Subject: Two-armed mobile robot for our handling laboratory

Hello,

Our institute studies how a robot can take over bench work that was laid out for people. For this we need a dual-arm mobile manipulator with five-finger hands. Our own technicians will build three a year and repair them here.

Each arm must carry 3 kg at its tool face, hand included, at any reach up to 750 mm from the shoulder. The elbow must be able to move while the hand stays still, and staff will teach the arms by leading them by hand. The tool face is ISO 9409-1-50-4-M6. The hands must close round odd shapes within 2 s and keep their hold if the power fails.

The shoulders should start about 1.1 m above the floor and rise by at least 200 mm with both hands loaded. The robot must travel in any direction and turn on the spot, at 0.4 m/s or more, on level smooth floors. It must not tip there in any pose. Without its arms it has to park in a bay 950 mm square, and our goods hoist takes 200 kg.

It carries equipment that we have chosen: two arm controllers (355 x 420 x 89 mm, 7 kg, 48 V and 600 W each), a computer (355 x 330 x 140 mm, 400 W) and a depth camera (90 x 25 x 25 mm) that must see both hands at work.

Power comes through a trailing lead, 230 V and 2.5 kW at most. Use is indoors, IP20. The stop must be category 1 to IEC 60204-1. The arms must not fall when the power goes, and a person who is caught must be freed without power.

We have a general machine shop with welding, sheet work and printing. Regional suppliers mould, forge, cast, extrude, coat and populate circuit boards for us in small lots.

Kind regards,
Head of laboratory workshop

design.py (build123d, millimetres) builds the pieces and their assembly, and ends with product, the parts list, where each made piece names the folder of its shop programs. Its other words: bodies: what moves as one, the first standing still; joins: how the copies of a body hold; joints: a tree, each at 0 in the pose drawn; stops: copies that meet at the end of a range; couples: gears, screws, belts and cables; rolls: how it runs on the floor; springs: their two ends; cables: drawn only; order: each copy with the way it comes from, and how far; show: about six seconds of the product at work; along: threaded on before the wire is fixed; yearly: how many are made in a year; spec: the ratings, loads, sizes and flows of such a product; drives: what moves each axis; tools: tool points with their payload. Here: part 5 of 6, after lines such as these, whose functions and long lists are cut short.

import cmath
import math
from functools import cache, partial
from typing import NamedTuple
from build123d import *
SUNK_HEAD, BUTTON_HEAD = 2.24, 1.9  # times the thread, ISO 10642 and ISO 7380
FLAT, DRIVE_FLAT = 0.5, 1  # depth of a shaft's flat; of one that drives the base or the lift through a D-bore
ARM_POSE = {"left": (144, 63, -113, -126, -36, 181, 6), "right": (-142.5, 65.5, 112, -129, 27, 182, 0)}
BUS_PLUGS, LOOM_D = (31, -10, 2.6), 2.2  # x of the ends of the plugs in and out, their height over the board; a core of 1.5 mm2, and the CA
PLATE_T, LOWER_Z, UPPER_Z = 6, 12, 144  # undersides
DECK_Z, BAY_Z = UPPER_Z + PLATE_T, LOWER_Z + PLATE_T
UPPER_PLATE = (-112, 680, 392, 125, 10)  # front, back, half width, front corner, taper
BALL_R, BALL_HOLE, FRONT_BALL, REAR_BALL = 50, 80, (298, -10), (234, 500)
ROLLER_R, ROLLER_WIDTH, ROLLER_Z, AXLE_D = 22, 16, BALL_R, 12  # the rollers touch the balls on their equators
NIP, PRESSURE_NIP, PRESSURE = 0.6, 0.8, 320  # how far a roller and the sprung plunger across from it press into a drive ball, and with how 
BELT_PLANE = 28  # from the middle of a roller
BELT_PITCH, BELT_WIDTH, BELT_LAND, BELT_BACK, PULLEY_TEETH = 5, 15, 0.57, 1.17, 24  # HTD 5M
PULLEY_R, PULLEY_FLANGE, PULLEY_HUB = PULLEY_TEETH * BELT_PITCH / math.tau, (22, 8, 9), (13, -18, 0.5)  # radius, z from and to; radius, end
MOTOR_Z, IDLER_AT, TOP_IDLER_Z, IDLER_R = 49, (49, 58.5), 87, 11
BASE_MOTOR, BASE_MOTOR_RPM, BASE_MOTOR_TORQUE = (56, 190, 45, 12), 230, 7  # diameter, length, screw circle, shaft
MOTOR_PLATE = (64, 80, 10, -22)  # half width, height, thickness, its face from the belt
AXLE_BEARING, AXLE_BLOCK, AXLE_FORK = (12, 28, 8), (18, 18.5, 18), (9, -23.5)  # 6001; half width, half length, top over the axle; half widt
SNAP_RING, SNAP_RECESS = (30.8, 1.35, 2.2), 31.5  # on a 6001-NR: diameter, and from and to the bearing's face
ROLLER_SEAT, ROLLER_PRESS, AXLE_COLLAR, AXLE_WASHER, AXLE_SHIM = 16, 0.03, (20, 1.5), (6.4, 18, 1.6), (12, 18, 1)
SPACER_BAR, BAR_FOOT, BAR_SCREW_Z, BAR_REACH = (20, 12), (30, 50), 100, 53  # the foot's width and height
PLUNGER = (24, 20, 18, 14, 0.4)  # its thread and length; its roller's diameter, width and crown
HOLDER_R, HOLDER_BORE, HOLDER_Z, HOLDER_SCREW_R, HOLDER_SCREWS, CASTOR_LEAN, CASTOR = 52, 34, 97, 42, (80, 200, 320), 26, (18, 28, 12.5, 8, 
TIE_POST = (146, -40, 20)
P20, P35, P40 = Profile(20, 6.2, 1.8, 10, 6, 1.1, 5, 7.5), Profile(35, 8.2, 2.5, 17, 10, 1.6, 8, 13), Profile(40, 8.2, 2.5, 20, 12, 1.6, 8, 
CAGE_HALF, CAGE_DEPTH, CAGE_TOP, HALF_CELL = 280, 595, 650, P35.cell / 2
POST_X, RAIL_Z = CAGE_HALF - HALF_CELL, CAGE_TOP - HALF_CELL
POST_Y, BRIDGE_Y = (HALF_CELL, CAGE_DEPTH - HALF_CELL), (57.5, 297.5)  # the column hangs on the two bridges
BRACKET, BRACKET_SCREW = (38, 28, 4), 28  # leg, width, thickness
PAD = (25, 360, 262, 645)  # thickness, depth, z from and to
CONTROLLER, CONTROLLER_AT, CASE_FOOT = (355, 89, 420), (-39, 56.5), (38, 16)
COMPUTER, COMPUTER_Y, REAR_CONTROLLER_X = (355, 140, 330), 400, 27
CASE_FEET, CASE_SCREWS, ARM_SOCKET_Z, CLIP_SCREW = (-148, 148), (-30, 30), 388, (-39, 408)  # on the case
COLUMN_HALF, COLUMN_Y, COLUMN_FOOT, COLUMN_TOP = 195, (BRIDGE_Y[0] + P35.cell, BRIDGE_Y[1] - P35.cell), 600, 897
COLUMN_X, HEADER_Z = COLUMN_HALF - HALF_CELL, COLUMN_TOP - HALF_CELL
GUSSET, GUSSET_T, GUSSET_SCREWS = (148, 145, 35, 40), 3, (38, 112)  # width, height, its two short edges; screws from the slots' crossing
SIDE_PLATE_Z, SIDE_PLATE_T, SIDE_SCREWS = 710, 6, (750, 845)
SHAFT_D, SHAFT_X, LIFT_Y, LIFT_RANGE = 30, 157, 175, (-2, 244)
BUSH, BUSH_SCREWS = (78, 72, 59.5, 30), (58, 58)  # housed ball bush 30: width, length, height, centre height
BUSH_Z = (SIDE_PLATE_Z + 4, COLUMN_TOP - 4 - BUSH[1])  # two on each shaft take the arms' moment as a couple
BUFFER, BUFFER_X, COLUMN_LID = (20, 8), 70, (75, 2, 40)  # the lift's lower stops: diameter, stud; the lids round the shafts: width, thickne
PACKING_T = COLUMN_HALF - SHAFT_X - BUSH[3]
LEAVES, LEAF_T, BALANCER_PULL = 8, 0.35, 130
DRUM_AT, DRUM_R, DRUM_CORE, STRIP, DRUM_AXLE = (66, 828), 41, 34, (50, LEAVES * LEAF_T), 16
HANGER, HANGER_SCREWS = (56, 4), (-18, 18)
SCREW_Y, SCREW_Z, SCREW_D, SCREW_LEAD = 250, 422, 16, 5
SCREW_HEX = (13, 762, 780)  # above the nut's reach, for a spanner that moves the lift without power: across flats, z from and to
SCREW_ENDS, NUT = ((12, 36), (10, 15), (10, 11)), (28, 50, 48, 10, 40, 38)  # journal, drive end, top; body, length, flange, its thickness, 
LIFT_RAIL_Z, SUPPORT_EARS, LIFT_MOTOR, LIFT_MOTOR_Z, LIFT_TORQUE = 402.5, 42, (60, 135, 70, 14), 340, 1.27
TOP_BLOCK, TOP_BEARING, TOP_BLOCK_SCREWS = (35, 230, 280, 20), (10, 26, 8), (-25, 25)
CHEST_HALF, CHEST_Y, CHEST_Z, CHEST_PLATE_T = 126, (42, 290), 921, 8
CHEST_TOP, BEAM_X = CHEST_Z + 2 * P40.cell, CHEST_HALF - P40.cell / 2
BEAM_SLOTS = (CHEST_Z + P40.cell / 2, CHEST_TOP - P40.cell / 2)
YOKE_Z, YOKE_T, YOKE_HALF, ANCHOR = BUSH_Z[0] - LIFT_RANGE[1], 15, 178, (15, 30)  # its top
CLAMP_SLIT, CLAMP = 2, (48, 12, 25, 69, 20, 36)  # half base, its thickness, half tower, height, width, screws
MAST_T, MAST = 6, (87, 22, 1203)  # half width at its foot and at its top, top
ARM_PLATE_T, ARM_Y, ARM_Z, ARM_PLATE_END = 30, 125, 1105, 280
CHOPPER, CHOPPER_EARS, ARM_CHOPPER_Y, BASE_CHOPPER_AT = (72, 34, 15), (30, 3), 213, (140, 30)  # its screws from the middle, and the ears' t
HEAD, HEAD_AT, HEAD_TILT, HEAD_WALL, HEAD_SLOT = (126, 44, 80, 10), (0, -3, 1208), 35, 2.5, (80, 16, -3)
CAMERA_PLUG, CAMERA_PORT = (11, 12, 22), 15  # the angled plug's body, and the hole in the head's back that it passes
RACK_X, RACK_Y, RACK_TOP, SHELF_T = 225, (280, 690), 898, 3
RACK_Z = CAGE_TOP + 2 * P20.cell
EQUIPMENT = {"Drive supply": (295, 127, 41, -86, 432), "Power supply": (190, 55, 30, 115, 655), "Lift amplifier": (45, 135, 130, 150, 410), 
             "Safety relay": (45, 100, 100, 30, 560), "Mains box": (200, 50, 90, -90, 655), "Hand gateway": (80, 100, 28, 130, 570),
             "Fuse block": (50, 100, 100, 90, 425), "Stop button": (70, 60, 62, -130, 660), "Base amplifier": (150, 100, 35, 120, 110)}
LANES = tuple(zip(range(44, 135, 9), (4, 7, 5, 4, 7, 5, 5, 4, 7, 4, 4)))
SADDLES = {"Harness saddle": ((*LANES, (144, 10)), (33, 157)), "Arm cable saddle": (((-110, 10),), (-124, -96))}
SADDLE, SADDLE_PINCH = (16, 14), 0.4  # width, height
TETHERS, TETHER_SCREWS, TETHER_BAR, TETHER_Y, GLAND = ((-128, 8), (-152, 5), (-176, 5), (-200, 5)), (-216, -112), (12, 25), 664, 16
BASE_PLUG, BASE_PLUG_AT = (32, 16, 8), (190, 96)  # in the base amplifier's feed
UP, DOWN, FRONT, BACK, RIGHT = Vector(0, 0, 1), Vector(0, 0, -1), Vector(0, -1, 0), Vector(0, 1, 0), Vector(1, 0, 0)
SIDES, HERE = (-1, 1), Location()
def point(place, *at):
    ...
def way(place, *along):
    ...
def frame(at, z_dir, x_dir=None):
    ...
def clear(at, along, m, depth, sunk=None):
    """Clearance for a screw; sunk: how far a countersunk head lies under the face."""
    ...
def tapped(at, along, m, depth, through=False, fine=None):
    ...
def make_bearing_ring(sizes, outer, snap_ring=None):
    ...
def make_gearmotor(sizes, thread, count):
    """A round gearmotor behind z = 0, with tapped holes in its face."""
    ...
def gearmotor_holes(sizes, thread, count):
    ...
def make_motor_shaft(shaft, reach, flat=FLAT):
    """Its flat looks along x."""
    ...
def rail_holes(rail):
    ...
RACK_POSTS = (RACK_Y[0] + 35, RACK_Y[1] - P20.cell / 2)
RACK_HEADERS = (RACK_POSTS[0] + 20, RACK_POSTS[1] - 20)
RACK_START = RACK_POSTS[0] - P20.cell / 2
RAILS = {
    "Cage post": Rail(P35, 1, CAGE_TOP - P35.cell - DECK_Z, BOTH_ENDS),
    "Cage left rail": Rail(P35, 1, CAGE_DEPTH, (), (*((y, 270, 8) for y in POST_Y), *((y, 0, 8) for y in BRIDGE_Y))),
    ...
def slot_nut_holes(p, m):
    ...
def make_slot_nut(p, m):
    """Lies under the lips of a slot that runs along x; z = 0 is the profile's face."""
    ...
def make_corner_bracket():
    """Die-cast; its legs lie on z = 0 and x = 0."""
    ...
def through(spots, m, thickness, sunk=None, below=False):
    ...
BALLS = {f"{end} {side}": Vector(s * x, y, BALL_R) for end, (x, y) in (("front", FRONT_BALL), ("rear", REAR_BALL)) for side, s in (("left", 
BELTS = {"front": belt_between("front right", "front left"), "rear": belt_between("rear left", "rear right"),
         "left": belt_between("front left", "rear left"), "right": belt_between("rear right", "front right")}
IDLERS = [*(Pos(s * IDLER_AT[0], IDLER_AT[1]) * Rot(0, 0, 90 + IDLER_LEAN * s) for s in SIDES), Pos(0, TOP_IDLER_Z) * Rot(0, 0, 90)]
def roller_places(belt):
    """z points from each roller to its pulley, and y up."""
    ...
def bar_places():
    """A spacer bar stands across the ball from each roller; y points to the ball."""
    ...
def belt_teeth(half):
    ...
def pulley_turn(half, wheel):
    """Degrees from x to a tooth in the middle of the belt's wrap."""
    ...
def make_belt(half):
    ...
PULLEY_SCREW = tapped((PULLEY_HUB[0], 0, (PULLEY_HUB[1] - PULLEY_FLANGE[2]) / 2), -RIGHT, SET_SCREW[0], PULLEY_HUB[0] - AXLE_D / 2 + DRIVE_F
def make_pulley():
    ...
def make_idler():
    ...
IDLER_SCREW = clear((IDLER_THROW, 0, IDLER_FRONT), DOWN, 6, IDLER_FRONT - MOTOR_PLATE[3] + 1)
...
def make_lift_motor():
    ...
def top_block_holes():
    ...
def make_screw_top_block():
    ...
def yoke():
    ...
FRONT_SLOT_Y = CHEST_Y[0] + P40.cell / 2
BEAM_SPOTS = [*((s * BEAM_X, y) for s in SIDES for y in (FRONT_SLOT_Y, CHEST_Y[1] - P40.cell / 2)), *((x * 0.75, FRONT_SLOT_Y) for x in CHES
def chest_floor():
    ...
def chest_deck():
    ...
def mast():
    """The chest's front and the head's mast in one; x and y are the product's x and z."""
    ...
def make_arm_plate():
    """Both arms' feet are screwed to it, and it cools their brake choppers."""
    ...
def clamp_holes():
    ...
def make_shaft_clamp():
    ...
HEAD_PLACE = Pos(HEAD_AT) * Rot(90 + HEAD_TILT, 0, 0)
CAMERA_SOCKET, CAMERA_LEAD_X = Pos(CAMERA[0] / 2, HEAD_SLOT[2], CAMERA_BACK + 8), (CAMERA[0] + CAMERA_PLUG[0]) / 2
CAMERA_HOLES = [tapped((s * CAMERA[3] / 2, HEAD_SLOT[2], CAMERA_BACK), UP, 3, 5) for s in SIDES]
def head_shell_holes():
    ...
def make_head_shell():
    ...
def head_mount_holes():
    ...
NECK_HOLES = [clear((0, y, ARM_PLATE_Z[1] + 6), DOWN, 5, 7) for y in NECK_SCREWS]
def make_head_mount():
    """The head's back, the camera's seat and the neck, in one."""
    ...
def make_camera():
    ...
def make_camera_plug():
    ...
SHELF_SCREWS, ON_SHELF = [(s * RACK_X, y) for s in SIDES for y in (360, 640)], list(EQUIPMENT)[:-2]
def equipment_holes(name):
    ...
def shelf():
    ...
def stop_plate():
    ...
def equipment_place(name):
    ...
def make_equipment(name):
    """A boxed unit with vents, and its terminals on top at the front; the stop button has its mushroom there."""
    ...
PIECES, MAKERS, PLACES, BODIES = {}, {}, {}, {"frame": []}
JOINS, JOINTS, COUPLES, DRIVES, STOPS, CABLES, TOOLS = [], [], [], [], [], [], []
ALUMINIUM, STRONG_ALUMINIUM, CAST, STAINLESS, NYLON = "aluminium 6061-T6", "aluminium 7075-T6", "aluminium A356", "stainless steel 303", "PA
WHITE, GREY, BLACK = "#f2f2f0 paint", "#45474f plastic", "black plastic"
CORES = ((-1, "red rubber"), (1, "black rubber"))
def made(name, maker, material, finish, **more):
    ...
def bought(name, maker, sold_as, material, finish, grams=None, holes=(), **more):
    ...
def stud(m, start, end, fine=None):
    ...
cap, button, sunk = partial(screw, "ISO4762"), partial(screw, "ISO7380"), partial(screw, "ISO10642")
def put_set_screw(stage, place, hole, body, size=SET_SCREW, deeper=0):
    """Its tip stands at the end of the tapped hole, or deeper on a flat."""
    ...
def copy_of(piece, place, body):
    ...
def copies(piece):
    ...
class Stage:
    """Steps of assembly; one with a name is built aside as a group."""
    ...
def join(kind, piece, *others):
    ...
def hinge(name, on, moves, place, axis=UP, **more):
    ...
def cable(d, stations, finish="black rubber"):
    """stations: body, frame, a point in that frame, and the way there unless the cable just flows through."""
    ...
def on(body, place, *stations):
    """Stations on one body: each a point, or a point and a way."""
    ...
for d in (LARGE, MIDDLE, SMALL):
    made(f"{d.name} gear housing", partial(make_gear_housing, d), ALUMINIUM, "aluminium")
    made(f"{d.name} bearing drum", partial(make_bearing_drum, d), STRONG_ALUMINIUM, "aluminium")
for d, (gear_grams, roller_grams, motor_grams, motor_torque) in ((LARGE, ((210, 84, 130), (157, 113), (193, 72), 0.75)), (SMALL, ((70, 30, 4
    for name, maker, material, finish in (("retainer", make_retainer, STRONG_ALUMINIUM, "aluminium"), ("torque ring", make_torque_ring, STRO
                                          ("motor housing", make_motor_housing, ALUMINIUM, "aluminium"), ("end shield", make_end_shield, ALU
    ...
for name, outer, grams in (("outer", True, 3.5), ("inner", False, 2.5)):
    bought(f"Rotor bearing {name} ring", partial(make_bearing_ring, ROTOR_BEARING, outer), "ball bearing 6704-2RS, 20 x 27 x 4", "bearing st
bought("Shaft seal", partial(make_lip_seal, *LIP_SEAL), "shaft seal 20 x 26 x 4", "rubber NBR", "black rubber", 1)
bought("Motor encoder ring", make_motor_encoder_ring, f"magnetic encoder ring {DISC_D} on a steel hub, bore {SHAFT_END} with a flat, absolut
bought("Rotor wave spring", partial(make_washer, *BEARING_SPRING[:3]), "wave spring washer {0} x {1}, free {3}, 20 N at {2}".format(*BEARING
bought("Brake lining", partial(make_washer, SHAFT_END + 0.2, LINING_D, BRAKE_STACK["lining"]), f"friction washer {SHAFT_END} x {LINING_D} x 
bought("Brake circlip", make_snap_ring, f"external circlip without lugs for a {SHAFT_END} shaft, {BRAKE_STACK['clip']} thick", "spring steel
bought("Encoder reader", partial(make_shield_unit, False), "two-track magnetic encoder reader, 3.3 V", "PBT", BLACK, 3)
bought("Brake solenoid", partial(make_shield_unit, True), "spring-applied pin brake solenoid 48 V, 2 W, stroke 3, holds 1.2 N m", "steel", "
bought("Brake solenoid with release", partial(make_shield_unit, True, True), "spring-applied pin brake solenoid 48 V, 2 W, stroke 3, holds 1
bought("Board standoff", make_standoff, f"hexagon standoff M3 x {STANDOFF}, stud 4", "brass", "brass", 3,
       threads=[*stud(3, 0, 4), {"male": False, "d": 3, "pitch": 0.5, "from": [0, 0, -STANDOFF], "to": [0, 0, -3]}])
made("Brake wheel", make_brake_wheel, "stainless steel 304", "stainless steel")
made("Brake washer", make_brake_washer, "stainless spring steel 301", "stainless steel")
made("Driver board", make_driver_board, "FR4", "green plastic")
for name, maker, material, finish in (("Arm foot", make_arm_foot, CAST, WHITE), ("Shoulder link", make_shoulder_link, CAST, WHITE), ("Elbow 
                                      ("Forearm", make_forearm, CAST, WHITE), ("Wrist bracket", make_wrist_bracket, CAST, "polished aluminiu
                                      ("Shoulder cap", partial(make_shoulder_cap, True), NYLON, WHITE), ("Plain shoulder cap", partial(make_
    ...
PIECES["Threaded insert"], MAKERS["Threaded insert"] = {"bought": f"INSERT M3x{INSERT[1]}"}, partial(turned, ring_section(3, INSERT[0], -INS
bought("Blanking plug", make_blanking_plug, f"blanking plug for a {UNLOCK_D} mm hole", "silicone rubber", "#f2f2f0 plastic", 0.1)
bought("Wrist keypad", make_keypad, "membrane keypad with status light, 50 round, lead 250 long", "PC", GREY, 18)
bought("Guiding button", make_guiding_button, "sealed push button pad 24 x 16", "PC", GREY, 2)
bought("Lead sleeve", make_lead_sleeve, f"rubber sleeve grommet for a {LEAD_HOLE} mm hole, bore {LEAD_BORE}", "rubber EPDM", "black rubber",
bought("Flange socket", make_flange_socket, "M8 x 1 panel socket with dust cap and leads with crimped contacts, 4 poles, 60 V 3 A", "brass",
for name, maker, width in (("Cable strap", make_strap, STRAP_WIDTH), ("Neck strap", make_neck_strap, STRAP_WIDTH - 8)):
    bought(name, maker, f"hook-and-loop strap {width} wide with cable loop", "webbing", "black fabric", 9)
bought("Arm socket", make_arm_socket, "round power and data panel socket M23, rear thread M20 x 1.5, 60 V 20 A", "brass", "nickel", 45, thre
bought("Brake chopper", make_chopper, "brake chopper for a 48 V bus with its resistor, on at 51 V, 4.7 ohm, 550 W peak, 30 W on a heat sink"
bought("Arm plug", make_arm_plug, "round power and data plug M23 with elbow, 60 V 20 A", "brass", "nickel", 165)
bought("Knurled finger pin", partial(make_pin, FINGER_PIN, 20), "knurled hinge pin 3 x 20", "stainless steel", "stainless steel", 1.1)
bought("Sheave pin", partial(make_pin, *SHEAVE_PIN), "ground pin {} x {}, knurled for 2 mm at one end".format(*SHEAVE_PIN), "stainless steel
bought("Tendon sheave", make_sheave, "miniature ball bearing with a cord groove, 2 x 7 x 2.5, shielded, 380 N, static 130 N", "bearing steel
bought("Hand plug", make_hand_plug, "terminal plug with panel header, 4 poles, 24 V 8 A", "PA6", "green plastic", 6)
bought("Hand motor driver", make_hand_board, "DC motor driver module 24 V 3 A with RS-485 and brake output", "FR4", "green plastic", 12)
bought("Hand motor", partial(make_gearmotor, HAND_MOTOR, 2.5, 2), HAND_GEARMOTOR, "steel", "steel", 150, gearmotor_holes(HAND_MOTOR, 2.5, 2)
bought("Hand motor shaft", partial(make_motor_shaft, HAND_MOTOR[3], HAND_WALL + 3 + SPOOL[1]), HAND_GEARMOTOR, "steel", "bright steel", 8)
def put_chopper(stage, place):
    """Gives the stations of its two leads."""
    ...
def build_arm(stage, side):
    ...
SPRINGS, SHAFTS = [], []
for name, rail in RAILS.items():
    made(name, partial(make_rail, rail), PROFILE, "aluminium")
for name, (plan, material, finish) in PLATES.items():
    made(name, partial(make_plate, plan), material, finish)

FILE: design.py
for name, maker, material, finish in (("Drive roller", make_drive_roller, "alloy steel 42CrMo4", "blackened steel"), ("Roller axle", make_roller_axle, "alloy steel 42CrMo4", "blackened steel"),
                                      ("Axle block", make_axle_block, ALUMINIUM, "aluminium"),
                                      ("Spacer bar", make_spacer_bar, ALUMINIUM, "aluminium"), ("Ball holder", make_ball_holder, ALUMINIUM, "aluminium"),
                                      ("Tether bar", make_tether_bar, ALUMINIUM, "aluminium"),
                                      ("Case clip", make_case_clip, NYLON, "white plastic"), ("Drum axle", make_drum_axle, ALUMINIUM, "aluminium"), ("Drum sleeve", make_drum_sleeve, ALUMINIUM, "aluminium"),
                                      ("Strip anchor", make_strip_anchor, ALUMINIUM, "aluminium"), ("Screw top block", make_screw_top_block, ALUMINIUM, "aluminium"),
                                      ("Arm plate", make_arm_plate, ALUMINIUM, "aluminium"), ("Shaft clamp", make_shaft_clamp, ALUMINIUM, "#1b1c1e anodised aluminium"),
                                      ("Head shell", make_head_shell, NYLON, "#f3efe6 plastic"), ("Head mount", make_head_mount, NYLON, "#f3efe6 plastic")):
    made(name, maker, material, finish)
for name in SADDLES:
    made(name, partial(make_saddle, name), NYLON, BLACK)
for name, belt in BELTS.items():
    bought(f"{name.title() if name in ('front', 'rear') else 'Side'} belt", partial(make_belt, belt.half), f"timing belt HTD 5M, {BELT_WIDTH} wide, endless, {belt_teeth(belt.half)} teeth", "rubber", "black rubber",
           round(0.26 * belt_teeth(belt.half)), flexible=True)
for piece, sizes, number, snap_ring in (("Axle bearing", AXLE_BEARING, "6001-2RS-NR with snap ring", SNAP_RING), ("Screw top bearing", TOP_BEARING, "6000-2RS", None)):
    for name, outer, grams in (("outer", True, 12), ("inner", False, 8)):
        bought(f"{piece} {name} ring", partial(make_bearing_ring, sizes, outer, snap_ring), "ball bearing {}, {} x {} x {}".format(number, *sizes), "bearing steel", "ground steel", grams)
BASE_GEARMOTOR = f"brushless planetary gear motor {BASE_MOTOR[0]} mm, 48 V 200 W, {BASE_MOTOR_RPM} rpm, {BASE_MOTOR_TORQUE} N m, with encoder and brake"
LIFT_SERVO = f"servo motor 60 flange, 230 V 400 W, 3000 rpm, {LIFT_TORQUE} N m, with flatted shaft, absolute encoder and brake 1.3 N m"
IDLER_UNIT, SCREW_UNIT = "flanged idler 22 with ball bearings on an eccentric sleeve for M6", f"ball screw and nut {SCREW_D} x {SCREW_LEAD}, thread {SCREW_TOP - SCREW_Z} long, flat on its drive end, hexagon {SCREW_HEX[0]} near its top, 13.5 kN"
SUPPORT_UNIT, BALANCER = "fixed bearing unit 12 with bracket for a 60 flange motor", f"laminated constant-force spring, {LEAVES} leaves {STRIP[0]} x {LEAF_T}, {BALANCER_PULL} N, 100,000 strokes, on a ball-bearing drum"
bought("Base motor", partial(make_gearmotor, BASE_MOTOR, 5, 4), BASE_GEARMOTOR, "steel", "steel", 2200, gearmotor_holes(BASE_MOTOR, 5, 4))
bought("Base motor shaft", partial(make_motor_shaft, BASE_MOTOR[3], MOTOR_PLATE[2] - MOTOR_PLATE[3] + PULLEY_FLANGE[2], DRIVE_FLAT), BASE_GEARMOTOR, "steel", "bright steel", 60)
bought("Belt pulley", make_pulley, f"timing pulley HTD 5M, {PULLEY_TEETH} teeth, {BELT_WIDTH} mm belt, D-bore {AXLE_D} x {AXLE_D - DRIVE_FLAT}", "aluminium", "aluminium", 55, [PULLEY_SCREW])
bought("Belt idler", make_idler, IDLER_UNIT, "aluminium", "aluminium", 22)
bought("Belt idler sleeve", make_idler_sleeve, IDLER_UNIT, "steel", "zinc steel", 37)
bought("Axle washer", partial(make_washer, *AXLE_WASHER), "large washer ISO 7093 M6, {} x {} x {}".format(*AXLE_WASHER), "steel", "zinc steel", 3)
bought("Axle shim", partial(make_washer, AXLE_SHIM[0] + 0.1, *AXLE_SHIM[1:]), "shim ring DIN 988, {} x {} x {}".format(*AXLE_SHIM), "steel", "bright steel", 1)
bought("Drive ball", make_drive_ball, "solid polyurethane rubber ball 100, 95 Shore A", "polyurethane rubber", "#e6e2bd plastic", 620)
bought("Ball castor", make_ball_castor, "ball transfer unit 25 with M8 stud, steel ball, 120 kg", "steel", "zinc steel", 140, threads=stud(CASTOR[3], 0, CASTOR[4]))
bought("Pressure plunger, thread lock", make_pressure_plunger, f"sprung roller plunger M24 x 1.5, split crowned roller 18 x 14, {PRESSURE} N at 2 of its 3 mm stroke, 40 N/mm", "steel", "blackened steel", 62,
       threads=stud(PLUNGER[0], -PLUNGER[1], 0))
bought("Earth lug", make_earth_lug, "toothed ring terminal M5 for 2.5 mm2", "brass", "nickel", 1.5)
bought("Tie post", make_tie_post, "nylon hexagon standoff M4 x 20", "PA6", "white plastic", 1.2, [tapped((0, 0, 0), UP, 4, TIE_POST[2])])
for _, d in TETHERS:
    bought(f"Cable gland {d}", partial(make_gland, d), f"cable gland M16 x 1.5, long thread, with strain relief, insert for a {d} mm cable", "PA6", "black plastic", 7, threads=stud(GLAND, 0, -TETHER_BAR[0]))
bought("Base plug", make_base_plug, "power connector pair XT60, 30 A", "PA6", "#e0a010 plastic", 8)
bought("Camera plug", make_camera_plug, "angled USB-C plug of the camera's lead", "PVC", "black plastic", 4)
bought("Grommet", make_grommet, "rubber grommet for a 24 mm hole in 6 mm plate", "rubber EPDM", "black rubber", 3)
bought("Corner bracket", make_corner_bracket, "die-cast corner bracket {0} x {0} x {1} for slot 8 profile".format(*BRACKET), "aluminium A380", "aluminium", 32)
bought("Arm controller", partial(make_case, CONTROLLER, True), "arm controller, 19 inch 2U, 230 V in, 48 V 600 W out, with fans", "steel", "black paint", 7000, [*CASE_HOLES, CLIP_HOLE])
bought("Computer", partial(make_case, COMPUTER, False), "computer with real-time network card, 230 V 400 W, with fan", "steel", "black paint", 7500, CASE_HOLES)
bought("Controller plug", make_straight_plug, "round power and data connector M23, 60 V 20 A", "brass", "nickel", 120)
bought("Linear bush", make_housed_bush, "housed linear ball bush 30, block 78 x 72 x 59.5, 1570 N, static 2740 N", "aluminium", "aluminium", 735, BUSH_HOLES)
bought("Guide shaft", make_guide_shaft, "hardened, ground and chromed hollow shaft 30 h6 x 18, ends plugged, one tapped M8", "hardened shaft steel", "chrome", 1905, SHAFT_HOLES)
bought("Lift buffer", make_lift_buffer, "rubber buffer 20 x 14 with M6 stud", "rubber NR", "black rubber", 11, threads=stud(6, 0, -BUFFER[1]))
bought("Balancer drum", make_balancer_drum, BALANCER, "stainless spring steel 301", "stainless steel", 715)
bought("Balancer strip", make_balancer_strip, BALANCER, "stainless spring steel 301", "#3a2c22 steel", 390)
bought("Ball screw", make_ball_screw, SCREW_UNIT, "bearing steel", "bright steel", 670)
bought("Ball nut", make_ball_nut, SCREW_UNIT, "bearing steel", "grey steel", 220)
bought("Screw support", make_screw_support, SUPPORT_UNIT, "aluminium", "black anodised aluminium", 560, SUPPORT_HOLES)
bought("Screw support sleeve", make_support_sleeve, SUPPORT_UNIT, "bearing steel", "ground steel", 60)
bought("Lift coupling", make_coupling, "jaw coupling 30 with set screws, D-bores 10 x 9 and 14 x 13, 7 N m", "aluminium", "aluminium", 50, COUPLING_HOLES)
bought("Lift motor", make_lift_motor, LIFT_SERVO, "steel", "black paint", 1650)
bought("Lift motor shaft", partial(make_motor_shaft, LIFT_MOTOR[3], 28, DRIVE_FLAT), LIFT_SERVO, "steel", "bright steel", 60)
bought("Depth camera", make_camera, "stereo depth camera 90 x 25 x 25, USB 3, 5 V 2 W", "aluminium", "#101216 plastic", 72, CAMERA_HOLES)
for name, sold_as, finish, grams in (("Drive supply", "enclosed power supply 230 V to 48 V 42 A, with fan", "aluminium", 1950), ("Power supply", "enclosed power supply 230 V to 24 V 10 A", "aluminium", 550),
                                     ("Lift amplifier", "servo amplifier 230 V 400 W with safe torque off, brake output and built-in 40 W braking resistor", "grey plastic", 1000),
                                     ("Network switch", "gigabit switch, 8 ports, 24 V", "#24344c paint", 450), ("Safety relay", "two-channel safety relay 24 V, two instant contacts and six delayed 0.5 s, 6 A", "yellow plastic", 400),
                                     ("Hand gateway", "Ethernet to RS-485 gateway 24 V, two four-pole ports, each with its own power feed", "#24344c paint", 220),
                                     ("Mains box", "mains box 230 V 16 A with inlet, switch, breaker and earth bar", "white plastic", 800), ("Stop button", "emergency stop button in its box, two normally closed contacts", "red plastic", 170),
                                     ("Fuse block", "fuse block with two return bars: one way of 30 A at 48 V; two of 4 A and three of 2 A at 24 V", "grey plastic", 220),
                                     ("Base amplifier", "four-axis brushless servo amplifier 48 V, 7.5 A an axis and 30 A in all at most, with safe torque off and brake outputs", "black anodised aluminium", 600)):
    bought(name, partial(make_equipment, name), sold_as, "steel", finish, grams, equipment_holes(name))

class Slotted(NamedTuple):
    """A rail in its place; its nuts are slid in before it is fitted."""
    name: str
    copy: str
    place: Location
    group: Stage


def put_rail(stage, name, start, along, across, source=UP, travel=60):
    place, group = frame(start, along, across), Stage(None, stage.body)
    copy = group.put(name, place)
    group.name = f"{copy} with nuts"
    stage.take(group, source, travel)
    return Slotted(name, copy, place, group)


def slot_nuts(stage, rail, m, mouths, along):
    p, slot = (P20 if RAILS[rail.name].profile is P20 else P35), way(rail.place, UP)
    nut = bought(f"Slot {p.slot:.0f} nut M{m}", partial(make_slot_nut, p, m), f"T-slot nut for profile, slot {p.slot:.0f}, M{m}, with sprung ball", "steel", "zinc steel", 8 if p is P35 else 2, slot_nut_holes(p, m))
    if len(rail.group.steps) == 1:
        rail.group.step([], slot, RAILS[rail.name].length + 10)
    rail.group.steps[1]["put"] += [copy_of(nut, frame(at, -along, slot), stage.body) for at in mouths]


def slot_screws(stage, rail, piece, heads, along, grip, travel=None):
    """Screws from these points into nuts in the rail's slot, grip further on."""
    m = MAKERS[piece].args[1]
    slot_nuts(stage, rail, m, [Vector(at) + along * grip for at in heads], along)
    return stage.screws(piece, [clear(at, along, m, grip)._replace(sink=SUNK_HEAD * m * ("Countersunk" in piece)) for at in heads], travel=travel)


def cross_screws(rail, first=0, last=None):
    """Where the screws across a rail seat."""
    return [h._replace(at=h.at + h.along * h.depth).seen_from(rail.place) for h in rail_holes(RAILS[rail.name]) if h.flat][first:last]


def corner_bracket(stage, corner, legs, members, reaches):
    """members: the rail under each leg; None for the upper plate, which is tapped."""
    stage.put("Corner bracket", frame(corner, legs[1], legs[0]), (1, 0, 1), 8)
    for leg, other, member, reach in zip(legs, legs[::-1], members, reaches):
        head = Vector(corner) + leg * reach + other * BRACKET[2]
        if member:
            slot_screws(stage, member, cap(6, 12), [head], -other, BRACKET[2], 50)
        else:
            stage.screws(cap(6, 10), [clear(head, -other, 6, BRACKET[2])])


def put_bearing(stage, piece, place, source, turning, travel=12):
    return stage.put_unit([(f"{piece} outer ring", "frame"), (f"{piece} inner ring", turning)], place, source, travel)


def put_pulley(stage, place, body, source=UP):
    pulley = stage.put("Belt pulley", place, source, 32, body)
    put_set_screw(stage, place, PULLEY_SCREW, body)
    return pulley


def build_belt_drive(stage, name, belt, balls):
    motor_body, plate = f"{name} belt motor", motor_plate_place(belt)
    unit = Stage(motor_body)
    unit.put("Motor plate", plate)
    turn = pulley_turn(belt.half, 4)
    motor = [copy_of("Base motor", plate * Pos(0, MOTOR_Z), "frame"), copy_of("Base motor shaft", plate * Pos(0, MOTOR_Z) * Rot(0, 0, turn), motor_body)]
    unit.step(motor, way(plate, DOWN), 45)
    unit.screws(sunk(5, 20), motor_plate().holes[:4], plate)
    driver = put_pulley(unit, belt.place * Pos(0, MOTOR_Z) * Rot(0, 0, turn), motor_body)
    hinge(motor_body, "frame", motor_body, belt.place * Pos(0, MOTOR_Z))
    DRIVES.append({"joint": motor_body, "by": motor, "rated": BASE_MOTOR_TORQUE, "peak": 1.5 * BASE_MOTOR_TORQUE, "speed": 6 * BASE_MOTOR_RPM, "brake": True})
    followers = []
    for k, idler in enumerate(IDLERS, 1):
        place, body = belt.place * idler, f"{name} idler {k}"
        followers.append((body, unit.put_unit([("Belt idler sleeve", "frame"), ("Belt idler", body)], place, UP, 12)[1], k < len(IDLERS)))
        unit.screws(button(6, 45), [IDLER_SCREW], place)
        hinge(body, "frame", body, place)
    stage.take(unit, UP, 70)
    for place, wheel, ball_name in zip(roller_places(belt), (2, 0), belt.balls):
        body = f"{ball_name} {'side' if name in ('left', 'right') else 'end'} roller"
        unit, clocked = Stage(body), place * Rot(0, 0, pulley_turn(belt.half, wheel))
        housing = unit.put("Axle block", place)
        roller = unit.put("Drive roller", place, BACK, 45, body)
        axle = unit.put("Roller axle", clocked, UP, 40, body)
        rings = [put_bearing(unit, "Axle bearing", place * frame(UP * s * AXLE_BLOCK[1], DOWN * s), DOWN, body, 38) for s in SIDES]
        unit.put("Axle shim", place * Pos(0, 0, AXLE_BLOCK[1]), UP, 30, body)
        followers.append((body, put_pulley(unit, clocked * Pos(0, 0, BELT_PLANE) * Rot(180, 0, 0), body, DOWN), False))
        for z, s in zip(AXLE_ENDS, SIDES):
            end = place * frame((0, 0, z), UP * s)
            unit.put("Axle washer", end, UP, 5, body)
            unit.screws(button(6, 12), [clear((0, 0, AXLE_WASHER[2]), DOWN, 6, AXLE_WASHER[2])], end, body)
        stage.take(unit, UP, 70)
        join("press", housing, rings[0][0], rings[1][0])
        join("press", axle, roller, rings[0][1], rings[1][1])
        hinge(body, "frame", body, place)
        COUPLES.append({"follows": f"{ball_name} ball.{'turn' if name in ('left', 'right') else 'tilt'}", "drive": body, "between": [balls[ball_name], roller], "friction": True})
    band = stage.wind(f"{name.title() if name in ('front', 'rear') else 'Side'} belt", belt.place)
    COUPLES.extend({"follows": body, "drive": motor_body, "between": [wheel, driver], "belt": band, **({"crossed": True} if crossed else {})} for body, wheel, crossed in followers)
    k, (*_, x, y) = list(BELTS).index(name), EQUIPMENT["Base amplifier"]
    tail = plate * Pos(0, MOTOR_Z, -BASE_MOTOR[1] + 15)
    cable(6, [*on("frame", tail, ((0, BASE_MOTOR[0] / 2 - 0.6, 0), BACK)), *on("frame", HERE, (tail.position + Vector(x, y - 40, MOTOR_Z)) / 2 + UP * (55 + 7 * k), (terminal("Base amplifier", -60 + 12 * k), DOWN))])


def terminal(name, along):
    _, depth, height, *_ = EQUIPMENT[name]
    return point(equipment_place(name), along, 8 - depth / 2, height + 10)


SCREW_AXIS, YOKE_PLACE = Pos(0, SCREW_Y), Pos(0, 0, YOKE_Z - YOKE_T)
STRIP_PLACES = [Pos(s * STRIP_X, LIFT_Y, YOKE_Z) * Rot(0, 0, 90 - 90 * s) for s in SIDES]


def build_lift_screw(stage):
    """The screw with its nut and the yoke is pressed into the bare bearing unit, whose inner rings stand on a tube through the motor's bore."""
    unit, support = Stage("yoke", "carriage"), Stage("lift screw")
    screw_copy, nut = copy_of("Ball screw", SCREW_AXIS * FLAT_TO_FRONT, "lift screw"), copy_of("Ball nut", SCREW_AXIS * YOKE_PLACE, "carriage")
    unit.step([screw_copy, nut], UP, 0)
    yoke_copy = unit.put("Yoke", YOKE_PLACE, UP, 400)
    unit.screws(cap(5, 20), [clear((x, y, -NUT[3]), UP, 5, NUT[3]) for x, y in NUT_SCREWS], SCREW_AXIS * YOKE_PLACE)
    unit.step([copy_of("Strip anchor", place, "carriage") for place in STRIP_PLACES], UP, 10)
    unit.screws(cap(6, 25), yoke().holes[4:8], YOKE_PLACE)
    _, sleeve = support.put_unit([("Screw support", "frame"), ("Screw support sleeve", "lift screw")], SCREW_AXIS)
    support.take(unit, UP, 60)
    join("press", screw_copy, sleeve)
    stage.take(support, FRONT, 20)
    return screw_copy, nut, yoke_copy


def build_lift_drive(stage, columns):
    axis, unit = SCREW_AXIS, Stage("lift drive")
    rail = put_rail(unit, "Lift rail", (-COLUMN_HALF, BRIDGE_Y[1], LIFT_RAIL_Z), RIGHT, BACK)
    spindle = build_lift_screw(unit)
    slot_screws(unit, rail, cap(6, 20), [(s * SUPPORT_EARS, SCREW_Y + SUPPORT_BACK - 12, LIFT_RAIL_Z) for s in SIDES], BACK, 12)
    unit.put("Lift coupling", axis, DOWN, 50, "lift screw")
    face = axis * Pos(0, 0, LIFT_MOTOR_Z)
    motor = [copy_of("Lift motor", face, "frame"), copy_of("Lift motor shaft", face * FLAT_TO_FRONT, "lift screw")]
    unit.step(motor, DOWN, 35)
    unit.screws(cap(5, 16), [h._replace(at=h.at + DOWN * 7) for h in SUPPORT_HOLES], axis)
    for hole in COUPLING_HOLES:
        put_set_screw(unit, axis, hole, "lift screw")
    stage.take(unit, UP, 700)
    for s, hole in zip(SIDES, cross_screws(rail)):
        slot_screws(stage, columns[s], cap(6, 30), [hole.at], hole.along, P35.cell - P35.seat)
        for up in (UP, DOWN):  # a bracket over and under each end takes the screw's thrust
            corner_bracket(stage, Vector(s * COLUMN_X, COLUMN_Y[1] + HALF_CELL, LIFT_RAIL_Z) + up * HALF_CELL, (BACK, up), (rail, columns[s]), (HALF_CELL, BRACKET_SCREW))
    force = LIFT_TORQUE * math.tau * 0.9 / SCREW_LEAD * 1000
    DRIVES.append({"joint": "lift", "by": motor, "rated": round(force, -2), "peak": round(2.5 * force, -2), "speed": 150, "brake": True})
    return spindle


def build_base(stage):
    lower, below = Stage("drive deck"), {what: through(at, m, PLATE_T, 0, True) for what, (m, at) in lower_plate_screws().items()}
    lower.put("Lower plate", Pos(0, 0, LOWER_Z))
    balls = {name: lower.put("Drive ball", Pos(at), UP, 30, f"{name} ball") for name, at in BALLS.items()}
    for name, at in BALLS.items():
        across = way(BELTS[name.split()[1]].place, UP)
        axis = (RIGHT + across * math.copysign(1, across.X)).normalized()  # turn and tilt lie as near to the two rollers' axes as a right angle allows
        JOINTS.append({"name": f"{name} ball", "type": "ball", "on": "frame", "moves": f"{name} ball", "at": list(at), "axis": list(axis), "range": [-180, 180]})
    for name, belt in BELTS.items():
        build_belt_drive(lower, name, belt, balls)
    for k, place in enumerate(bar_places(), 1):
        bar = Stage(f"spacer {k}")
        bar.put("Spacer bar", place)
        bar.put("Pressure plunger, thread lock", place * frame(spacer_bar_holes()[2].at, BACK, RIGHT), DOWN, 18)
        bar.screws(button(5, 8), spacer_bar_holes()[3:], place)
        lower.take(bar, way(place, FRONT), 10)
    lower.step([copy_of("Tie post", Pos(s * TIE_POST[0], TIE_POST[1], BAY_Z), "frame") for s in SIDES], FRONT, 30)
    lower.put("Base amplifier", equipment_place("Base amplifier"))
    chopper = put_chopper(lower, Pos(*BASE_CHOPPER_AT, BAY_Z))
    for s, finish in CORES:
        cable(LOOM_D, [*chopper[s], *on("frame", HERE, terminal("Base amplifier", 30 + 5 * s) + Vector(-5, -18, 16), (terminal("Base amplifier", 30 + 5 * s), DOWN))], finish)
    for what, piece in (("bars", sunk(6, 16)), ("blocks", sunk(5, 16)), ("plates", sunk(5, 16)), ("posts", sunk(4, 16)), ("amplifier", sunk(4, 12))):
        lower.screws(piece, below[what], Pos(0, 0, LOWER_Z))
    stage.take(lower, UP, 10)

    upper, deck = Stage("upper deck"), Pos(0, 0, UPPER_Z)
    holes = {what: through(at, m, PLATE_T, 0, from_below) for what, (m, at, from_below) in upper_plate_screws().items()}
    plate = upper.put("Upper plate", deck)
    upper.put("Grommet", deck * Pos(*BASE_CABLE_HOLE[:2]), UP, 12)
    upper.put("Earth lug", Pos(*EARTH_STUD, DECK_Z), UP, 10)
    upper.screws(button(5, 6), [clear((*EARTH_STUD, PLATE_T + 0.8), DOWN, 5, 0.8)], deck)
    posts = {(s, k): put_rail(upper, "Cage post", (s * POST_X, y, DECK_Z), UP, RIGHT) for s in SIDES for k, y in enumerate(POST_Y)}
    columns = {s: put_rail(upper, "Column rear post", (s * COLUMN_X, COLUMN_Y[1], DECK_Z), UP, RIGHT * s) for s in SIDES}
    upper.screws(sunk(8, 25), holes["posts"], deck)
    for name in BALLS:
        holder = Stage(f"{name} holder")
        holder.put("Ball holder", holder_place(name))
        for place in castor_places():
            holder.put("Ball castor", holder_place(name) * place, DOWN, 12)
        upper.take(holder, DOWN, 20)
    upper.screws(sunk(6, 16), holes["holders"], deck)
    for s in SIDES:
        corner_bracket(upper, (s * (POST_X - HALF_CELL), POST_Y[0], DECK_Z), (RIGHT * -s, UP), (None, posts[s, 0]), (BRACKET_SCREW, BRACKET_SCREW))
    upper.step([copy_of("Case foot", place * Pos(x, 0, -CASE_FOOT[1]), "frame") for place in CASE_PLACES for x in CASE_FEET], UP, 20)
    spindle = build_lift_drive(upper, columns)
    sides, ends, bridges, fronts = build_cage(upper, posts, columns)
    for name in ("Harness saddle", "Arm cable saddle"):
        place = frame((0, BRIDGE_Y[1] + HALF_CELL, RAIL_Z), BACK, RIGHT)
        upper.put(name, place, UP, 10)
        slot_screws(upper, bridges[1], cap(6, 22), [h.seen_from(place).at for h in saddle_holes(name)], FRONT, SADDLE[1])
    upper.put("Computer", CASE_PLACES[2], BACK, 270)
    cases = [upper.put("Arm controller", place, FRONT, 110) for place in CASE_PLACES[:2]]
    upper.screws(sunk(5, 30), holes["cases"], deck)
    for place, rail, case in zip(CASE_PLACES, ends, cases):
        clip = place * Pos(CLIP_HOLE.at)
        upper.put("Case clip", clip, FRONT, 30)
        upper.screws(cap(4, 10), CLIP_HOLES[:1], clip)
        slot_screws(upper, rail, cap(6, 12), [point(clip, CLIP_HOLES[1].at)], UP, 4)
        join("press", case, upper.put("Controller plug", place * frame((CONTROLLER[0] / 2, 0, ARM_SOCKET_Z), RIGHT), UP, 12))
    anchor, place = Stage("tether anchor"), Pos(0, TETHER_Y, DECK_Z)
    anchor.put("Tether bar", place)
    for (_, d), hole in zip(TETHERS, tether_bar_holes()):
        anchor.put(f"Cable gland {d}", place * frame(hole.at, BACK, UP), UP, 12)
    upper.take(anchor, UP, 10)
    upper.screws(sunk(6, 16), holes["tether"], deck)
    join("glue", plate, upper.put("Base plug", Pos(*BASE_PLUG_AT, DECK_Z), UP, 10))  # on an adhesive pad
    stage.take(upper, UP, 60)
    stage.screws(sunk(6, 16), holes["bars"], deck)
    for s in SIDES:
        join("glue", stage.put("Side pad", frame((s * CAGE_HALF - PAD[0] * (s < 0), 0, 0), RIGHT, BACK), UP * s, 10), posts[s, 0].copy, sides[s].copy)
    return balls, spindle, (fronts, columns), (bridges[1], ends[1])


def build_cage(stage, posts, columns):
    inner = POST_X - HALF_CELL
    sides = {s: put_rail(stage, f"Cage {'left' if s > 0 else 'right'} rail", (s * POST_X, 0, RAIL_Z), BACK, RIGHT * s) for s in SIDES}
    ends, bridges = ([put_rail(stage, "Cage cross rail", (-inner, y, RAIL_Z), RIGHT, BACK) for y in ys] for ys in (POST_Y, BRIDGE_Y))
    stage.screws(cap(8, 40), [h for rail in sides.values() for h in cross_screws(rail)])
    for (s, k), post in posts.items():
        corner_bracket(stage, (s * inner, POST_Y[k], RAIL_Z - HALF_CELL), (RIGHT * -s, DOWN), (ends[k], post), (BRACKET_SCREW, BRACKET_SCREW))
    fronts = {s: put_rail(stage, "Column front post", (s * COLUMN_X, COLUMN_Y[0], COLUMN_FOOT), UP, RIGHT * s) for s in SIDES}
    for s in SIDES:
        for post, bridge, y, out in ((fronts[s], bridges[0], COLUMN_Y[0], FRONT), (columns[s], bridges[1], COLUMN_Y[1], BACK)):
            corner_bracket(stage, Vector(s * COLUMN_X, y, CAGE_TOP) + out * HALF_CELL, (out, UP), (bridge, post), (HALF_CELL, BRACKET_SCREW))
    return sides, ends, bridges, fronts

def build_column(stage, fronts, columns, spindle):
    """The column with all that guides and balances the carriage, and the carriage up to its spine."""
    axis, posts, (screw_copy, nut, yoke_copy) = SCREW_AXIS, (fronts, columns), spindle
    hangers, headers = [], []
    for k, (y, inward) in enumerate(zip(COLUMN_Y, (BACK, FRONT))):
        unit = Stage(f"header {k + 1}")
        header = put_rail(unit, "Column header", (HALF_CELL - COLUMN_X, y, HEADER_Z), RIGHT, BACK)
        for s in SIDES:
            place = frame(Vector(s * DRUM_AT[0], y, DRUM_AT[1]) + inward * HALF_CELL, inward, RIGHT * -inward.Y)
            unit.put("Drum hanger", place)
            slot_screws(unit, header, cap(6, 12), [h.seen_from(place).at for h in drum_hanger().holes[:2]], -inward, HANGER[1])
            hangers.append(clear(place.position, inward, 8, HANGER[1]))
            slot_nuts(unit, header, 6, [(s * BUFFER_X, y, COLUMN_TOP)], DOWN)
            buffer = unit.put("Lift buffer", Pos(s * BUFFER_X, y, COLUMN_TOP), UP, 12)
        if k:
            top = axis * Pos(0, 0, SCREW_TOP)
            housing = unit.put("Screw top block", top, DOWN, 10)
            slot_screws(unit, header, cap(6, 28), [h.seen_from(top).at for h in top_block_holes()], UP, TOP_BLOCK[3])
            rings = put_bearing(unit, "Screw top bearing", top, DOWN, "lift screw")
            join("press", housing, rings[0])
            join("press", screw_copy, rings[1])
        headers.append(header)
        stage.take(unit, UP, 110)
        stage.screws(cap(8, 40), [h for s in SIDES for h in cross_screws(posts[k][s])])
    for s, strip in zip(SIDES, STRIP_PLACES):
        unit, place = Stage(f"balancer {(s + 3) // 2}"), frame((s * DRUM_AT[0], LIFT_Y, DRUM_AT[1]), BACK)
        unit.put("Drum axle", place)
        parts = [copy_of("Balancer drum", place, "frame"), copy_of("Balancer strip", strip, "carriage")]
        unit.step(parts, BACK, 100)
        unit.put("Drum sleeve", place, UP, 50)
        stage.take(unit, UP, 120)
        stage.screws(button(5, 12), [clear((STRIP[1], y, ANCHOR[1] - 8), -RIGHT, 5, STRIP[1]) for y in STRIP_SCREWS], strip, "carriage")
        SPRINGS.append({"copy": parts[1], "from": ["frame", [s * STRIP_X, LIFT_Y, DRUM_AT[1]]], "to": ["carriage", [s * STRIP_X, LIFT_Y, YOKE_Z + ANCHOR[1] - 8]]})
    stage.screws(button(8, 16), hangers)

    for s in SIDES:
        across = lambda x, thickness: frame((s * x - thickness * (s < 0), 0, 0), RIGHT, BACK)
        unit, outside = Stage(f"guide {(s + 3) // 2}"), s * (COLUMN_HALF + SIDE_PLATE_T)
        unit.put("Side plate", across(COLUMN_HALF, SIDE_PLATE_T))
        unit.put("Bush packing", across(COLUMN_HALF - PACKING_T, PACKING_T), DOWN * s, 10)
        bushes = [unit.put("Linear bush", frame((s * (COLUMN_HALF - PACKING_T), LIFT_Y * (1 - s), z), RIGHT * s, BACK * s), DOWN, 10) for z in BUSH_Z]
        unit.screws(cap(8, 30), [clear((outside, y, z), RIGHT * -s, 8, SIDE_PLATE_T) for y, z in BUSH_SPOTS])
        stage.take(unit, RIGHT * s, 80)
        for post, y in zip(posts, COLUMN_Y):
            slot_screws(stage, post[s], cap(6, 14), [(outside, y, z) for z in SIDE_SCREWS], RIGHT * -s, SIDE_PLATE_T)
        face = COLUMN_Y[0] - HALF_CELL - GUSSET_T
        place = frame((s * COLUMN_HALF, face + GUSSET_T * (s > 0), COLUMN_TOP), FRONT * s, RIGHT * -s)
        stage.put("Gusset", place, UP * s, 10)
        heads = [Vector(h.at.X, face, h.at.Z) for h in (h.seen_from(place) for h in gusset().holes)]
        slot_screws(stage, headers[0], cap(6, 12), heads[0::2], BACK, GUSSET_T)
        slot_screws(stage, fronts[s], cap(6, 12), heads[1::2], BACK, GUSSET_T)
        lid = Pos(s * SHAFT_X, sum(COLUMN_Y) / 2, COLUMN_TOP) * Rot(0, 0, 90 - 90 * s)
        stage.put("Column lid", lid, UP, 10)
        for header, hole in zip(headers, column_lid().holes[::s]):
            slot_screws(stage, header, button(6, 10), [hole.seen_from(lid).at], DOWN, COLUMN_LID[1])
        SHAFTS.append(stage.put("Guide shaft", Pos(s * SHAFT_X, LIFT_Y, YOKE_Z), UP, 440, "carriage"))
    stage.body = "carriage"
    put_rail(stage, "Spine", (0, LIFT_Y, YOKE_Z), UP, BACK, UP, 440)
    stage.screws(cap(8, 30), yoke().holes[:4], YOKE_PLACE)
    JOINTS.append({"name": "lift", "type": "slide", "on": "frame", "moves": "carriage", "at": [SHAFT_X, LIFT_Y, BUSH_Z[0] + BUSH[1] / 2], "axis": [0, 0, 1], "range": list(LIFT_RANGE)})
    STOPS.extend({"joint": "lift", "at": end, "between": pair} for end, pair in zip(LIFT_RANGE, (["Chest floor-1", buffer], [yoke_copy, bushes[0]])))
    hinge("lift screw", "frame", "lift screw", axis * Pos(0, 0, SCREW_Z))
    COUPLES.append({"follows": "lift screw", "drive": "lift", "ratio": -360 / SCREW_LEAD, "between": [screw_copy, nut], "unit": True})


def build_chest(stage):
    unit, floor, middle = Stage("chest", "carriage"), Pos(0, 0, CHEST_Z - CHEST_PLATE_T), CHEST_Z + P40.cell
    unit.put("Chest floor", floor)
    beams = {s: put_rail(unit, "Chest side beam", (s * BEAM_X, CHEST_Y[0], middle), BACK, UP) for s in SIDES}
    beams[0] = put_rail(unit, "Chest front beam", (P40.cell - CHEST_HALF, FRONT_SLOT_Y, middle), RIGHT, UP)

    def beam_screws(on_stage, piece, z, along):
        for s, beam in beams.items():
            slot_screws(on_stage, beam, piece, [(x, y, z) for x, y in BEAM_SPOTS if int(x / BEAM_X) == s], along, CHEST_PLATE_T)

    beam_screws(unit, cap(6, 16), CHEST_Z - CHEST_PLATE_T, UP)
    stage.take(unit, UP, 100)
    stage.screws(cap(8, 25), chest_floor().holes[-2:], floor)
    for s, shaft in zip(SIDES, SHAFTS):
        for z in BEAM_SLOTS:
            place = frame((s * CHEST_HALF, LIFT_Y, z - s * CLAMP[4] / 2), UP * s, FRONT)
            join("clamp", stage.put("Shaft clamp", place, UP * s, 70), shaft)
            *feet, _, seat, _ = (h.seen_from(place) for h in clamp_holes())
            slot_screws(stage, beams[s], cap(6, 20), [h.at for h in feet], RIGHT * -s, CLAMP[1])
            stage.screws(cap(6, 35), [seat._replace(at=seat.at + seat.along * seat.depth)])
    unit, deck = Stage("shoulder block", "carriage"), Pos(0, 0, CHEST_TOP)
    unit.put("Chest deck", deck)
    unit.put("Arm plate", frame((-ARM_PLATE_T / 2, 0, 0), RIGHT, BACK), BACK, 10)
    unit.screws(sunk(8, 25), chest_deck().holes[-4:], deck)
    stage.take(unit, UP, 10)
    beam_screws(stage, sunk(6, 16), CHEST_TOP + CHEST_PLATE_T, DOWN)
    place = frame((0, CHEST_Y[0], 0), FRONT, RIGHT)
    stage.put("Mast", place, UP, 10)
    slot_screws(stage, beams[0], cap(6, 14), [h.seen_from(place).at for h in mast().holes[:6]], BACK, MAST_T)
    stage.screws(cap(8, 20), mast().holes[6:], place)
    unit = Stage("head", "carriage")
    unit.put_with_inserts("Head mount", HEAD_PLACE, head_mount_holes())
    camera = unit.put("Depth camera", HEAD_PLACE, UP, 10)
    unit.screws(cap(3, 8), [h._replace(at=h.at + DOWN * 4) for h in CAMERA_HOLES], HEAD_PLACE, travel=60)
    join("press", camera, unit.put("Camera plug", HEAD_PLACE * CAMERA_SOCKET, RIGHT, 10))
    unit.put("Head shell", HEAD_PLACE, UP, 85)
    unit.screws(sunk(3, 8), head_shell_holes(), HEAD_PLACE)
    stage.take(unit, UP, 10)
    stage.screws(cap(5, 16), NECK_HOLES)


def build_rack(stage, bridge, end_rail):
    unit, top = Stage("rack"), RACK_TOP - P20.cell / 2
    sills = {s: put_rail(unit, "Rack sill", (s * RACK_X, RACK_Y[0], CAGE_TOP + P20.cell), BACK, UP, RIGHT * s, 10) for s in SIDES[:1]}
    unit.put("Shelf", Pos(0, 0, RACK_Z), UP, 10)
    sills[1] = put_rail(unit, "Rack sill", (RACK_X, RACK_Y[0], CAGE_TOP + P20.cell), BACK, UP, DOWN, 10)
    for s, sill in sills.items():
        slot_screws(unit, sill, button(4, 8), [(x, y, RACK_Z + SHELF_T) for x, y in SHELF_SCREWS if x * s > 0], DOWN, SHELF_T)
        for y in RACK_POSTS:
            put_rail(unit, "Rack post", (s * RACK_X, y, RACK_Z), UP, RIGHT)
        unit.screws(cap(5, 45), cross_screws(sill, 2))
    for name in ON_SHELF:
        unit.put(name, equipment_place(name))
    unit.screws(button(4, 10), shelf().holes[len(SHELF_SCREWS):], Pos(0, 0, RACK_Z))
    stage.take(unit, UP, 20)
    for sill in sills.values():
        for rail, hole in zip((bridge, end_rail), cross_screws(sill, 0, 2)):
            slot_screws(stage, rail, cap(5, 40), [hole.at], DOWN, 2 * P20.cell - P20.seat)
    rails = [put_rail(stage, "Rack top rail", (s * RACK_X, RACK_Y[1] if s > 0 else RACK_START, top), FRONT * s, RIGHT * s) for s in SIDES]
    headers = [put_rail(stage, "Rack cross rail", (P20.cell / 2 - RACK_X, y, top), RIGHT, BACK) for y in RACK_HEADERS]
    stage.screws(cap(5, 25), [h for rail in rails for h in cross_screws(rail)])
    unit, place = Stage("stop"), Pos(0, 0, RACK_TOP)
    unit.put("Stop plate", place)
    unit.put("Stop button", equipment_place("Stop button"))
    unit.screws(button(4, 10), stop_plate().holes[2:], place)
    stage.take(unit, UP, 20)
    slot_screws(stage, headers[1], button(4, 8), [h.seen_from(place).at for h in stop_plate().holes[:2]], DOWN, SHELF_T)


def build_frame(stage):
    balls, spindle, column_posts, rack_rails = build_base(stage)
    build_column(stage, *column_posts, spindle)
    build_chest(stage)
    stage.body = "frame"
    build_rack(stage, *rack_rails)
    return balls

# ---------------------------------------------------------------- wiring
def socket_on(case, y, z):
    """The last stations of a cable that ends on a case's panel."""
    return on("frame", CASE_PLACES[case], (CONTROLLER[0] / 2 + 42, y + 30 * (case == 0), z + 24), ((CONTROLLER[0] / 2 - 2, y, z), -RIGHT))


def patch(d, start, end, finish="black rubber"):
    a, b = terminal(*start), terminal(*end)
    high = Vector(0, 0, max(a.Z, b.Z, terminal("Safety relay", 0).Z) + 38)
    cable(d, on("frame", HERE, (a, UP), *(Vector(p.X, p.Y) + high for p in (a * 0.75 + b * 0.25, a * 0.25 + b * 0.75)), (b, DOWN)), finish)


def under_saddle(x, d):
    """Down the back of the rear bridge."""
    y = BRIDGE_Y[1] + HALF_CELL + d / 2
    return ((x, y, 730), DOWN), ((x, y, 610), DOWN)


def downlead(start, lane, rest, finish="black rubber"):
    """From the shelf over its front edge, down to the left side of the cage."""
    a, (x, d) = terminal(*start), LANES[lane + 1]
    over = [(a.X * 0.8 + x * 0.2, a.Y - 40, 850), (x, 365, 835)] if a.Y > 400 else [((a.X + x) / 2, 340, a.Z + 32)]
    cable(d, [*on("frame", HERE, (a, UP), *over, *under_saddle(x, d), (x + 90, 321, 540), ((206 + 4 * lane, 322, 470), DOWN)), *rest], finish)


def backlead(d, start, x, rest, finish="black rubber"):
    """From the shelf over its rear edge."""
    a = terminal(*start)
    cable(d, [*on("frame", HERE, (a, UP), ((a.X + x) / 2, (a.Y + 700) / 2, 845), ((x, 712, 760), DOWN), ((x, 712, 660), DOWN)), *rest], finish)


def wire_frame():
    here = partial(on, "frame", HERE)
    for d, start, end, finish in ((7, ("Mains box", 60), ("Drive supply", -100), "black rubber"), (7, ("Mains box", 70), ("Lift amplifier", -14), "black rubber"),
                                  (7, ("Mains box", 20), ("Power supply", -40), "black rubber"),
                                  (4, ("Drive supply", 90), ("Fuse block", 13), "red rubber"), (4, ("Drive supply", 100), ("Fuse block", 18), "black rubber"),
                                  (4, ("Power supply", 20), ("Fuse block", -19), "red rubber"), (4, ("Power supply", 30), ("Fuse block", -14), "black rubber"),
                                  (4, ("Fuse block", -9), ("Network switch", -70), "black rubber"), (4, ("Fuse block", -4), ("Safety relay", -16), "black rubber"),
                                  (5, ("Network switch", 70), ("Lift amplifier", -5), "grey rubber"), (4, ("Safety relay", 10), ("Lift amplifier", 4), "yellow rubber"),
                                  (5, ("Fuse block", 2), ("Safety relay", 1), "red rubber"), (5, ("Safety relay", 6), ("Hand gateway", -30), "red rubber"),
                                  (4, ("Fuse block", 8), ("Hand gateway", -18), "black rubber"), (5, ("Network switch", 10), ("Hand gateway", -6), "grey rubber")):
        patch(d, start, end, finish)
    stop, relay = terminal("Stop button", 26), terminal("Safety relay", 16)
    cable(4, here((stop + Vector(0, -6, -5), FRONT), stop + Vector(40, -70, -30), relay + Vector(-30, 15, 90), (relay, DOWN)), "yellow rubber")
    for lane, (d, start, finish, y, z) in enumerate(((7, ("Mains box", 80), "black rubber", 0, 25), (5, ("Network switch", 55), "grey rubber", -20, 165), (4, ("Safety relay", -10), "yellow rubber", 20, 165))):
        downlead(start, lane, [*here((218 + 6 * lane, 230, 300 + z / 2)), *socket_on(0, y, z)], finish)
        backlead(d, (start[0], start[1] - 8 - 130 * (lane < 2)), -186 - 10 * lane, [*here((-200 - 8 * lane, 620, 330 + z)), *socket_on(1, y, z)], finish)
    downlead(("Mains box", 90), 3, [*here((226, 345, 300)), *socket_on(2, 0, 25)])
    downlead(("Network switch", 40), 4, socket_on(2, -20, 165), "grey rubber")
    downlead(("Lift amplifier", 13), 7, here((228, 230, 330), (130, 195, 250), (40, 170, 240), ((0, SCREW_Y - LIFT_MOTOR[0] / 2 - 10, 240), BACK)))
    x, y, _ = BASE_CABLE_HOLE
    for k, (start, finish) in enumerate(((("Network switch", 25), "grey rubber"), (("Safety relay", -4), "yellow rubber"))):
        hole = Vector(x - 3 + 6 * k, y, DECK_Z)
        downlead(start, 5 + k, here((222, 220, 240), hole + Vector(30, 20, 50), (hole + UP * 6, DOWN), (hole + DOWN * 12, DOWN), hole + Vector(0, -45, -45), (terminal("Base amplifier", 10 * k), DOWN)), finish)
    for k, finish in enumerate(("red rubber", "black rubber")):
        y, edge = 108 + 7 * k, UPPER_PLATE[2] - 17
        pin, half = Vector(BASE_PLUG_AT[0], BASE_PLUG_AT[1] + 7 * k - 3.5, DECK_Z + BASE_PLUG[2] / 2), RIGHT * BASE_PLUG[0] / 2
        downlead(("Fuse block", 13 + 5 * k), 8 + k, here((232, 230, 250), (165, 155, 185), pin + Vector(-38, 20, 8), (pin - half, RIGHT)), finish)
        cable(4, here((pin + half, RIGHT), (290, y - 14, 156), (edge - 5, y, 157), ((edge + 14, y + 3, 146), DOWN),
                      (edge - 8, y, 130), (260, y - 15, 118), (terminal("Base amplifier", 50 + 10 * k), DOWN)), finish)
    backlead(3, ("Mains box", -30), EARTH_STUD[0], here((EARTH_STUD[0], 700, 220), (EARTH_STUD[0], 680, 160), ((EARTH_STUD[0], EARTH_STUD[1] + 14, DECK_Z + 2.4), FRONT)), "green rubber")
    bar_x, bar_y = FRONT_BALL[0], FRONT_BALL[1] - BAR_REACH - SPACER_BAR[1]
    cable(2.5, here(((bar_x - 4, bar_y - 1.4, BAR_SCREW_Z), -RIGHT), (bar_x - 32, bar_y - 12, 76), (bar_x - 14, bar_y - 12, 32), ((bar_x + 8, bar_y, 26), BACK)), "green rubber")
    tethers = ((("Mains box", -85), "black rubber", ((-620, 470), (-545, 230), (-550, 45), (-690, -75), (-838, -275))),
               (("Network switch", -50), "blue rubber", ((-635, 620), (-707, 425), (-740, 180), (-760, -30), (-844, -268))),
               (("Network switch", -60), "grey rubber", ((-548, 375), (-598, 240), (-690, 105), (-793, -113), (-876, -236))),
               (("Safety relay", 13), "black rubber", ((-660, 560), (-660, 330), (-640, 120), (-740, -60), (-860, -250))))
    for (x, d), (start, finish, trail) in zip(TETHERS, tethers):
        clamped = [((x, TETHER_Y + y, DECK_Z + TETHER_BAR[1] / 2), BACK) for y in (-14, 32)]
        backlead(d, start, x, here((x, 660, 440), ((x, 614, 205), DOWN), *clamped, (x - 20, 750, 125), (x - 90, 775, 36), (x - 260, 740, d / 2 + 1), *((u, v, d / 2 + 1) for u, v in trail)), finish)


def wire_arm(side, plug, hand_stations):
    """The arm's cable hangs in a loop behind the chest, which the lift draws out; the hand's runs beside it."""
    s, here, riding = 1 if side == "left" else -1, partial(on, "frame", HERE), partial(on, "carriage", HERE)
    over = [*on("carriage", plug, ((124, 0, 28), RIGHT)), *riding((s * 45, 322, 1272), ((s * 52, 352, 1225), DOWN), ((s * 58, 345, 1075), DOWN))]
    if s > 0:
        rest = here((120, 340, 1028), (200, 335, 1034), ((238, 335, 1008), DOWN), (195, 332, 984), (165, 400, 985), ((140, 445, 952), DOWN), (128, 405, 920), (125, 345, 922), ((125, 302, 870), DOWN),
                    *under_saddle(*SADDLES["Harness saddle"][0][-1]), (192, 312, 560), (246, 245, 556), (256, 140, 558), (250, 76, 554))
    else:
        rest = here((-70, 400, 1010), (-85, 500, 995), ((-95, 545, 960), DOWN), (-100, 500, 925), (-110, 345, 925), ((-100, 300, 870), DOWN),
                    *under_saddle(*SADDLES["Arm cable saddle"][0][0]), (-206, 370, 560), (-268, 455, 556), (-262, 519, 554))
    cable(10, [*over, *rest, *on("frame", CASE_PLACES[s < 0], ((CONTROLLER[0] / 2 + 72, 0, ARM_SOCKET_Z), -RIGHT))])
    cable(5, [*here((terminal("Hand gateway", 20 + 9 * s), UP), (s * 20 + 115, 545, 850), (s * 55 + 25, 585, 905), ((s * 65, 600, 945), UP), (s * 70, 545, 1000), (s * 100, 410, 1035)),
              *riding((s * 105, 330, 1040)), *hand_stations])


def wire_camera():
    cable(4, [*on("carriage", HEAD_PLACE, *(((CAMERA_LEAD_X, HEAD_SLOT[2], z), DOWN) for z in (CAMERA_SOCKET.position.Z + 3.5 - CAMERA_PLUG[2], -HEAD[2] - 6))),
              *on("carriage", HERE, (30, 170, 1275), (12, 290, 1250), ((8, 335, 1150), DOWN), ((8, 330, 1020), DOWN)),
              *on("frame", HERE, (12, 390, 975), (16, 480, 970), ((20, 515, 945), DOWN), (24, 480, 920), (30, 340, 920), ((36, 300, 860), DOWN), *under_saddle(*LANES[0]), (150, 345, 540), (215, 400, 490)), *socket_on(2, 20, 165)])


LINE = Stage()
DRIVE_BALLS = build_frame(LINE)
wire_frame()
wire_camera()
for side in ARM_POSE:
    wire_arm(side, *build_arm(LINE, side))


def both_arms(**turns):
    """The same move for both arms; A1, A3, A5 and A7 turn in opposite senses."""
    return {f"{side} {axis}": turn * (-1 if side == "right" and axis in ("A1", "A3", "A5", "A7") else 1) for side in ARM_POSE for axis, turn in turns.items()}


if __name__ == "__main__":
    assembly = Compound(children=[
        *copies("Lower plate"),  # Lower plate
        *copies("Drive ball"),  # Drive ball
        *copies("Motor plate"),  # Motor plate
        *copies("Base motor"),  # Base motor
        *copies("Base motor shaft"),  # Base motor shaft
        *copies("Countersunk screw M5x20, thread lock"),  # Countersunk screw M5x20, thread lock
        *copies("Belt pulley"),  # Belt pulley
        *copies("Set screw M5x6, thread lock"),  # Set screw M5x6, thread lock
        *copies("Belt idler sleeve"),  # Belt idler sleeve
        *copies("Belt idler"),  # Belt idler
        *copies("Button screw M6x45, thread lock"),  # Button screw M6x45, thread lock
        *copies("Axle block"),  # Axle block
        *copies("Drive roller"),  # Drive roller
        *copies("Roller axle"),  # Roller axle
        *copies("Axle bearing outer ring"),  # Axle bearing outer ring
        *copies("Axle bearing inner ring"),  # Axle bearing inner ring
        *copies("Axle shim"),  # Axle shim
        *copies("Axle washer"),  # Axle washer
        *copies("Button screw M6x12, thread lock"),  # Button screw M6x12, thread lock
        *copies("Front belt"),  # Front belt
        *copies("Rear belt"),  # Rear belt
        *copies("Side belt"),  # Side belt
        *copies("Spacer bar"),  # Spacer bar
        *copies("Pressure plunger, thread lock"),  # Pressure plunger, thread lock
        *copies("Button screw M5x8, thread lock"),  # Button screw M5x8, thread lock
        *copies("Tie post"),  # Tie post
        *copies("Base amplifier"),  # Base amplifier
        *copies("Brake chopper"),  # Brake chopper
        *copies("Cap screw M4x8, thread lock"),  # Cap screw M4x8, thread lock
        *copies("Countersunk screw M6x16, thread lock"),  # Countersunk screw M6x16, thread lock
        *copies("Countersunk screw M5x16, thread lock"),  # Countersunk screw M5x16, thread lock
        *copies("Countersunk screw M4x16, thread lock"),  # Countersunk screw M4x16, thread lock
        *copies("Countersunk screw M4x12, thread lock"),  # Countersunk screw M4x12, thread lock
        *copies("Upper plate"),  # Upper plate
        *copies("Grommet"),  # Grommet
        *copies("Earth lug"),  # Earth lug
        *copies("Button screw M5x6, thread lock"),  # Button screw M5x6, thread lock
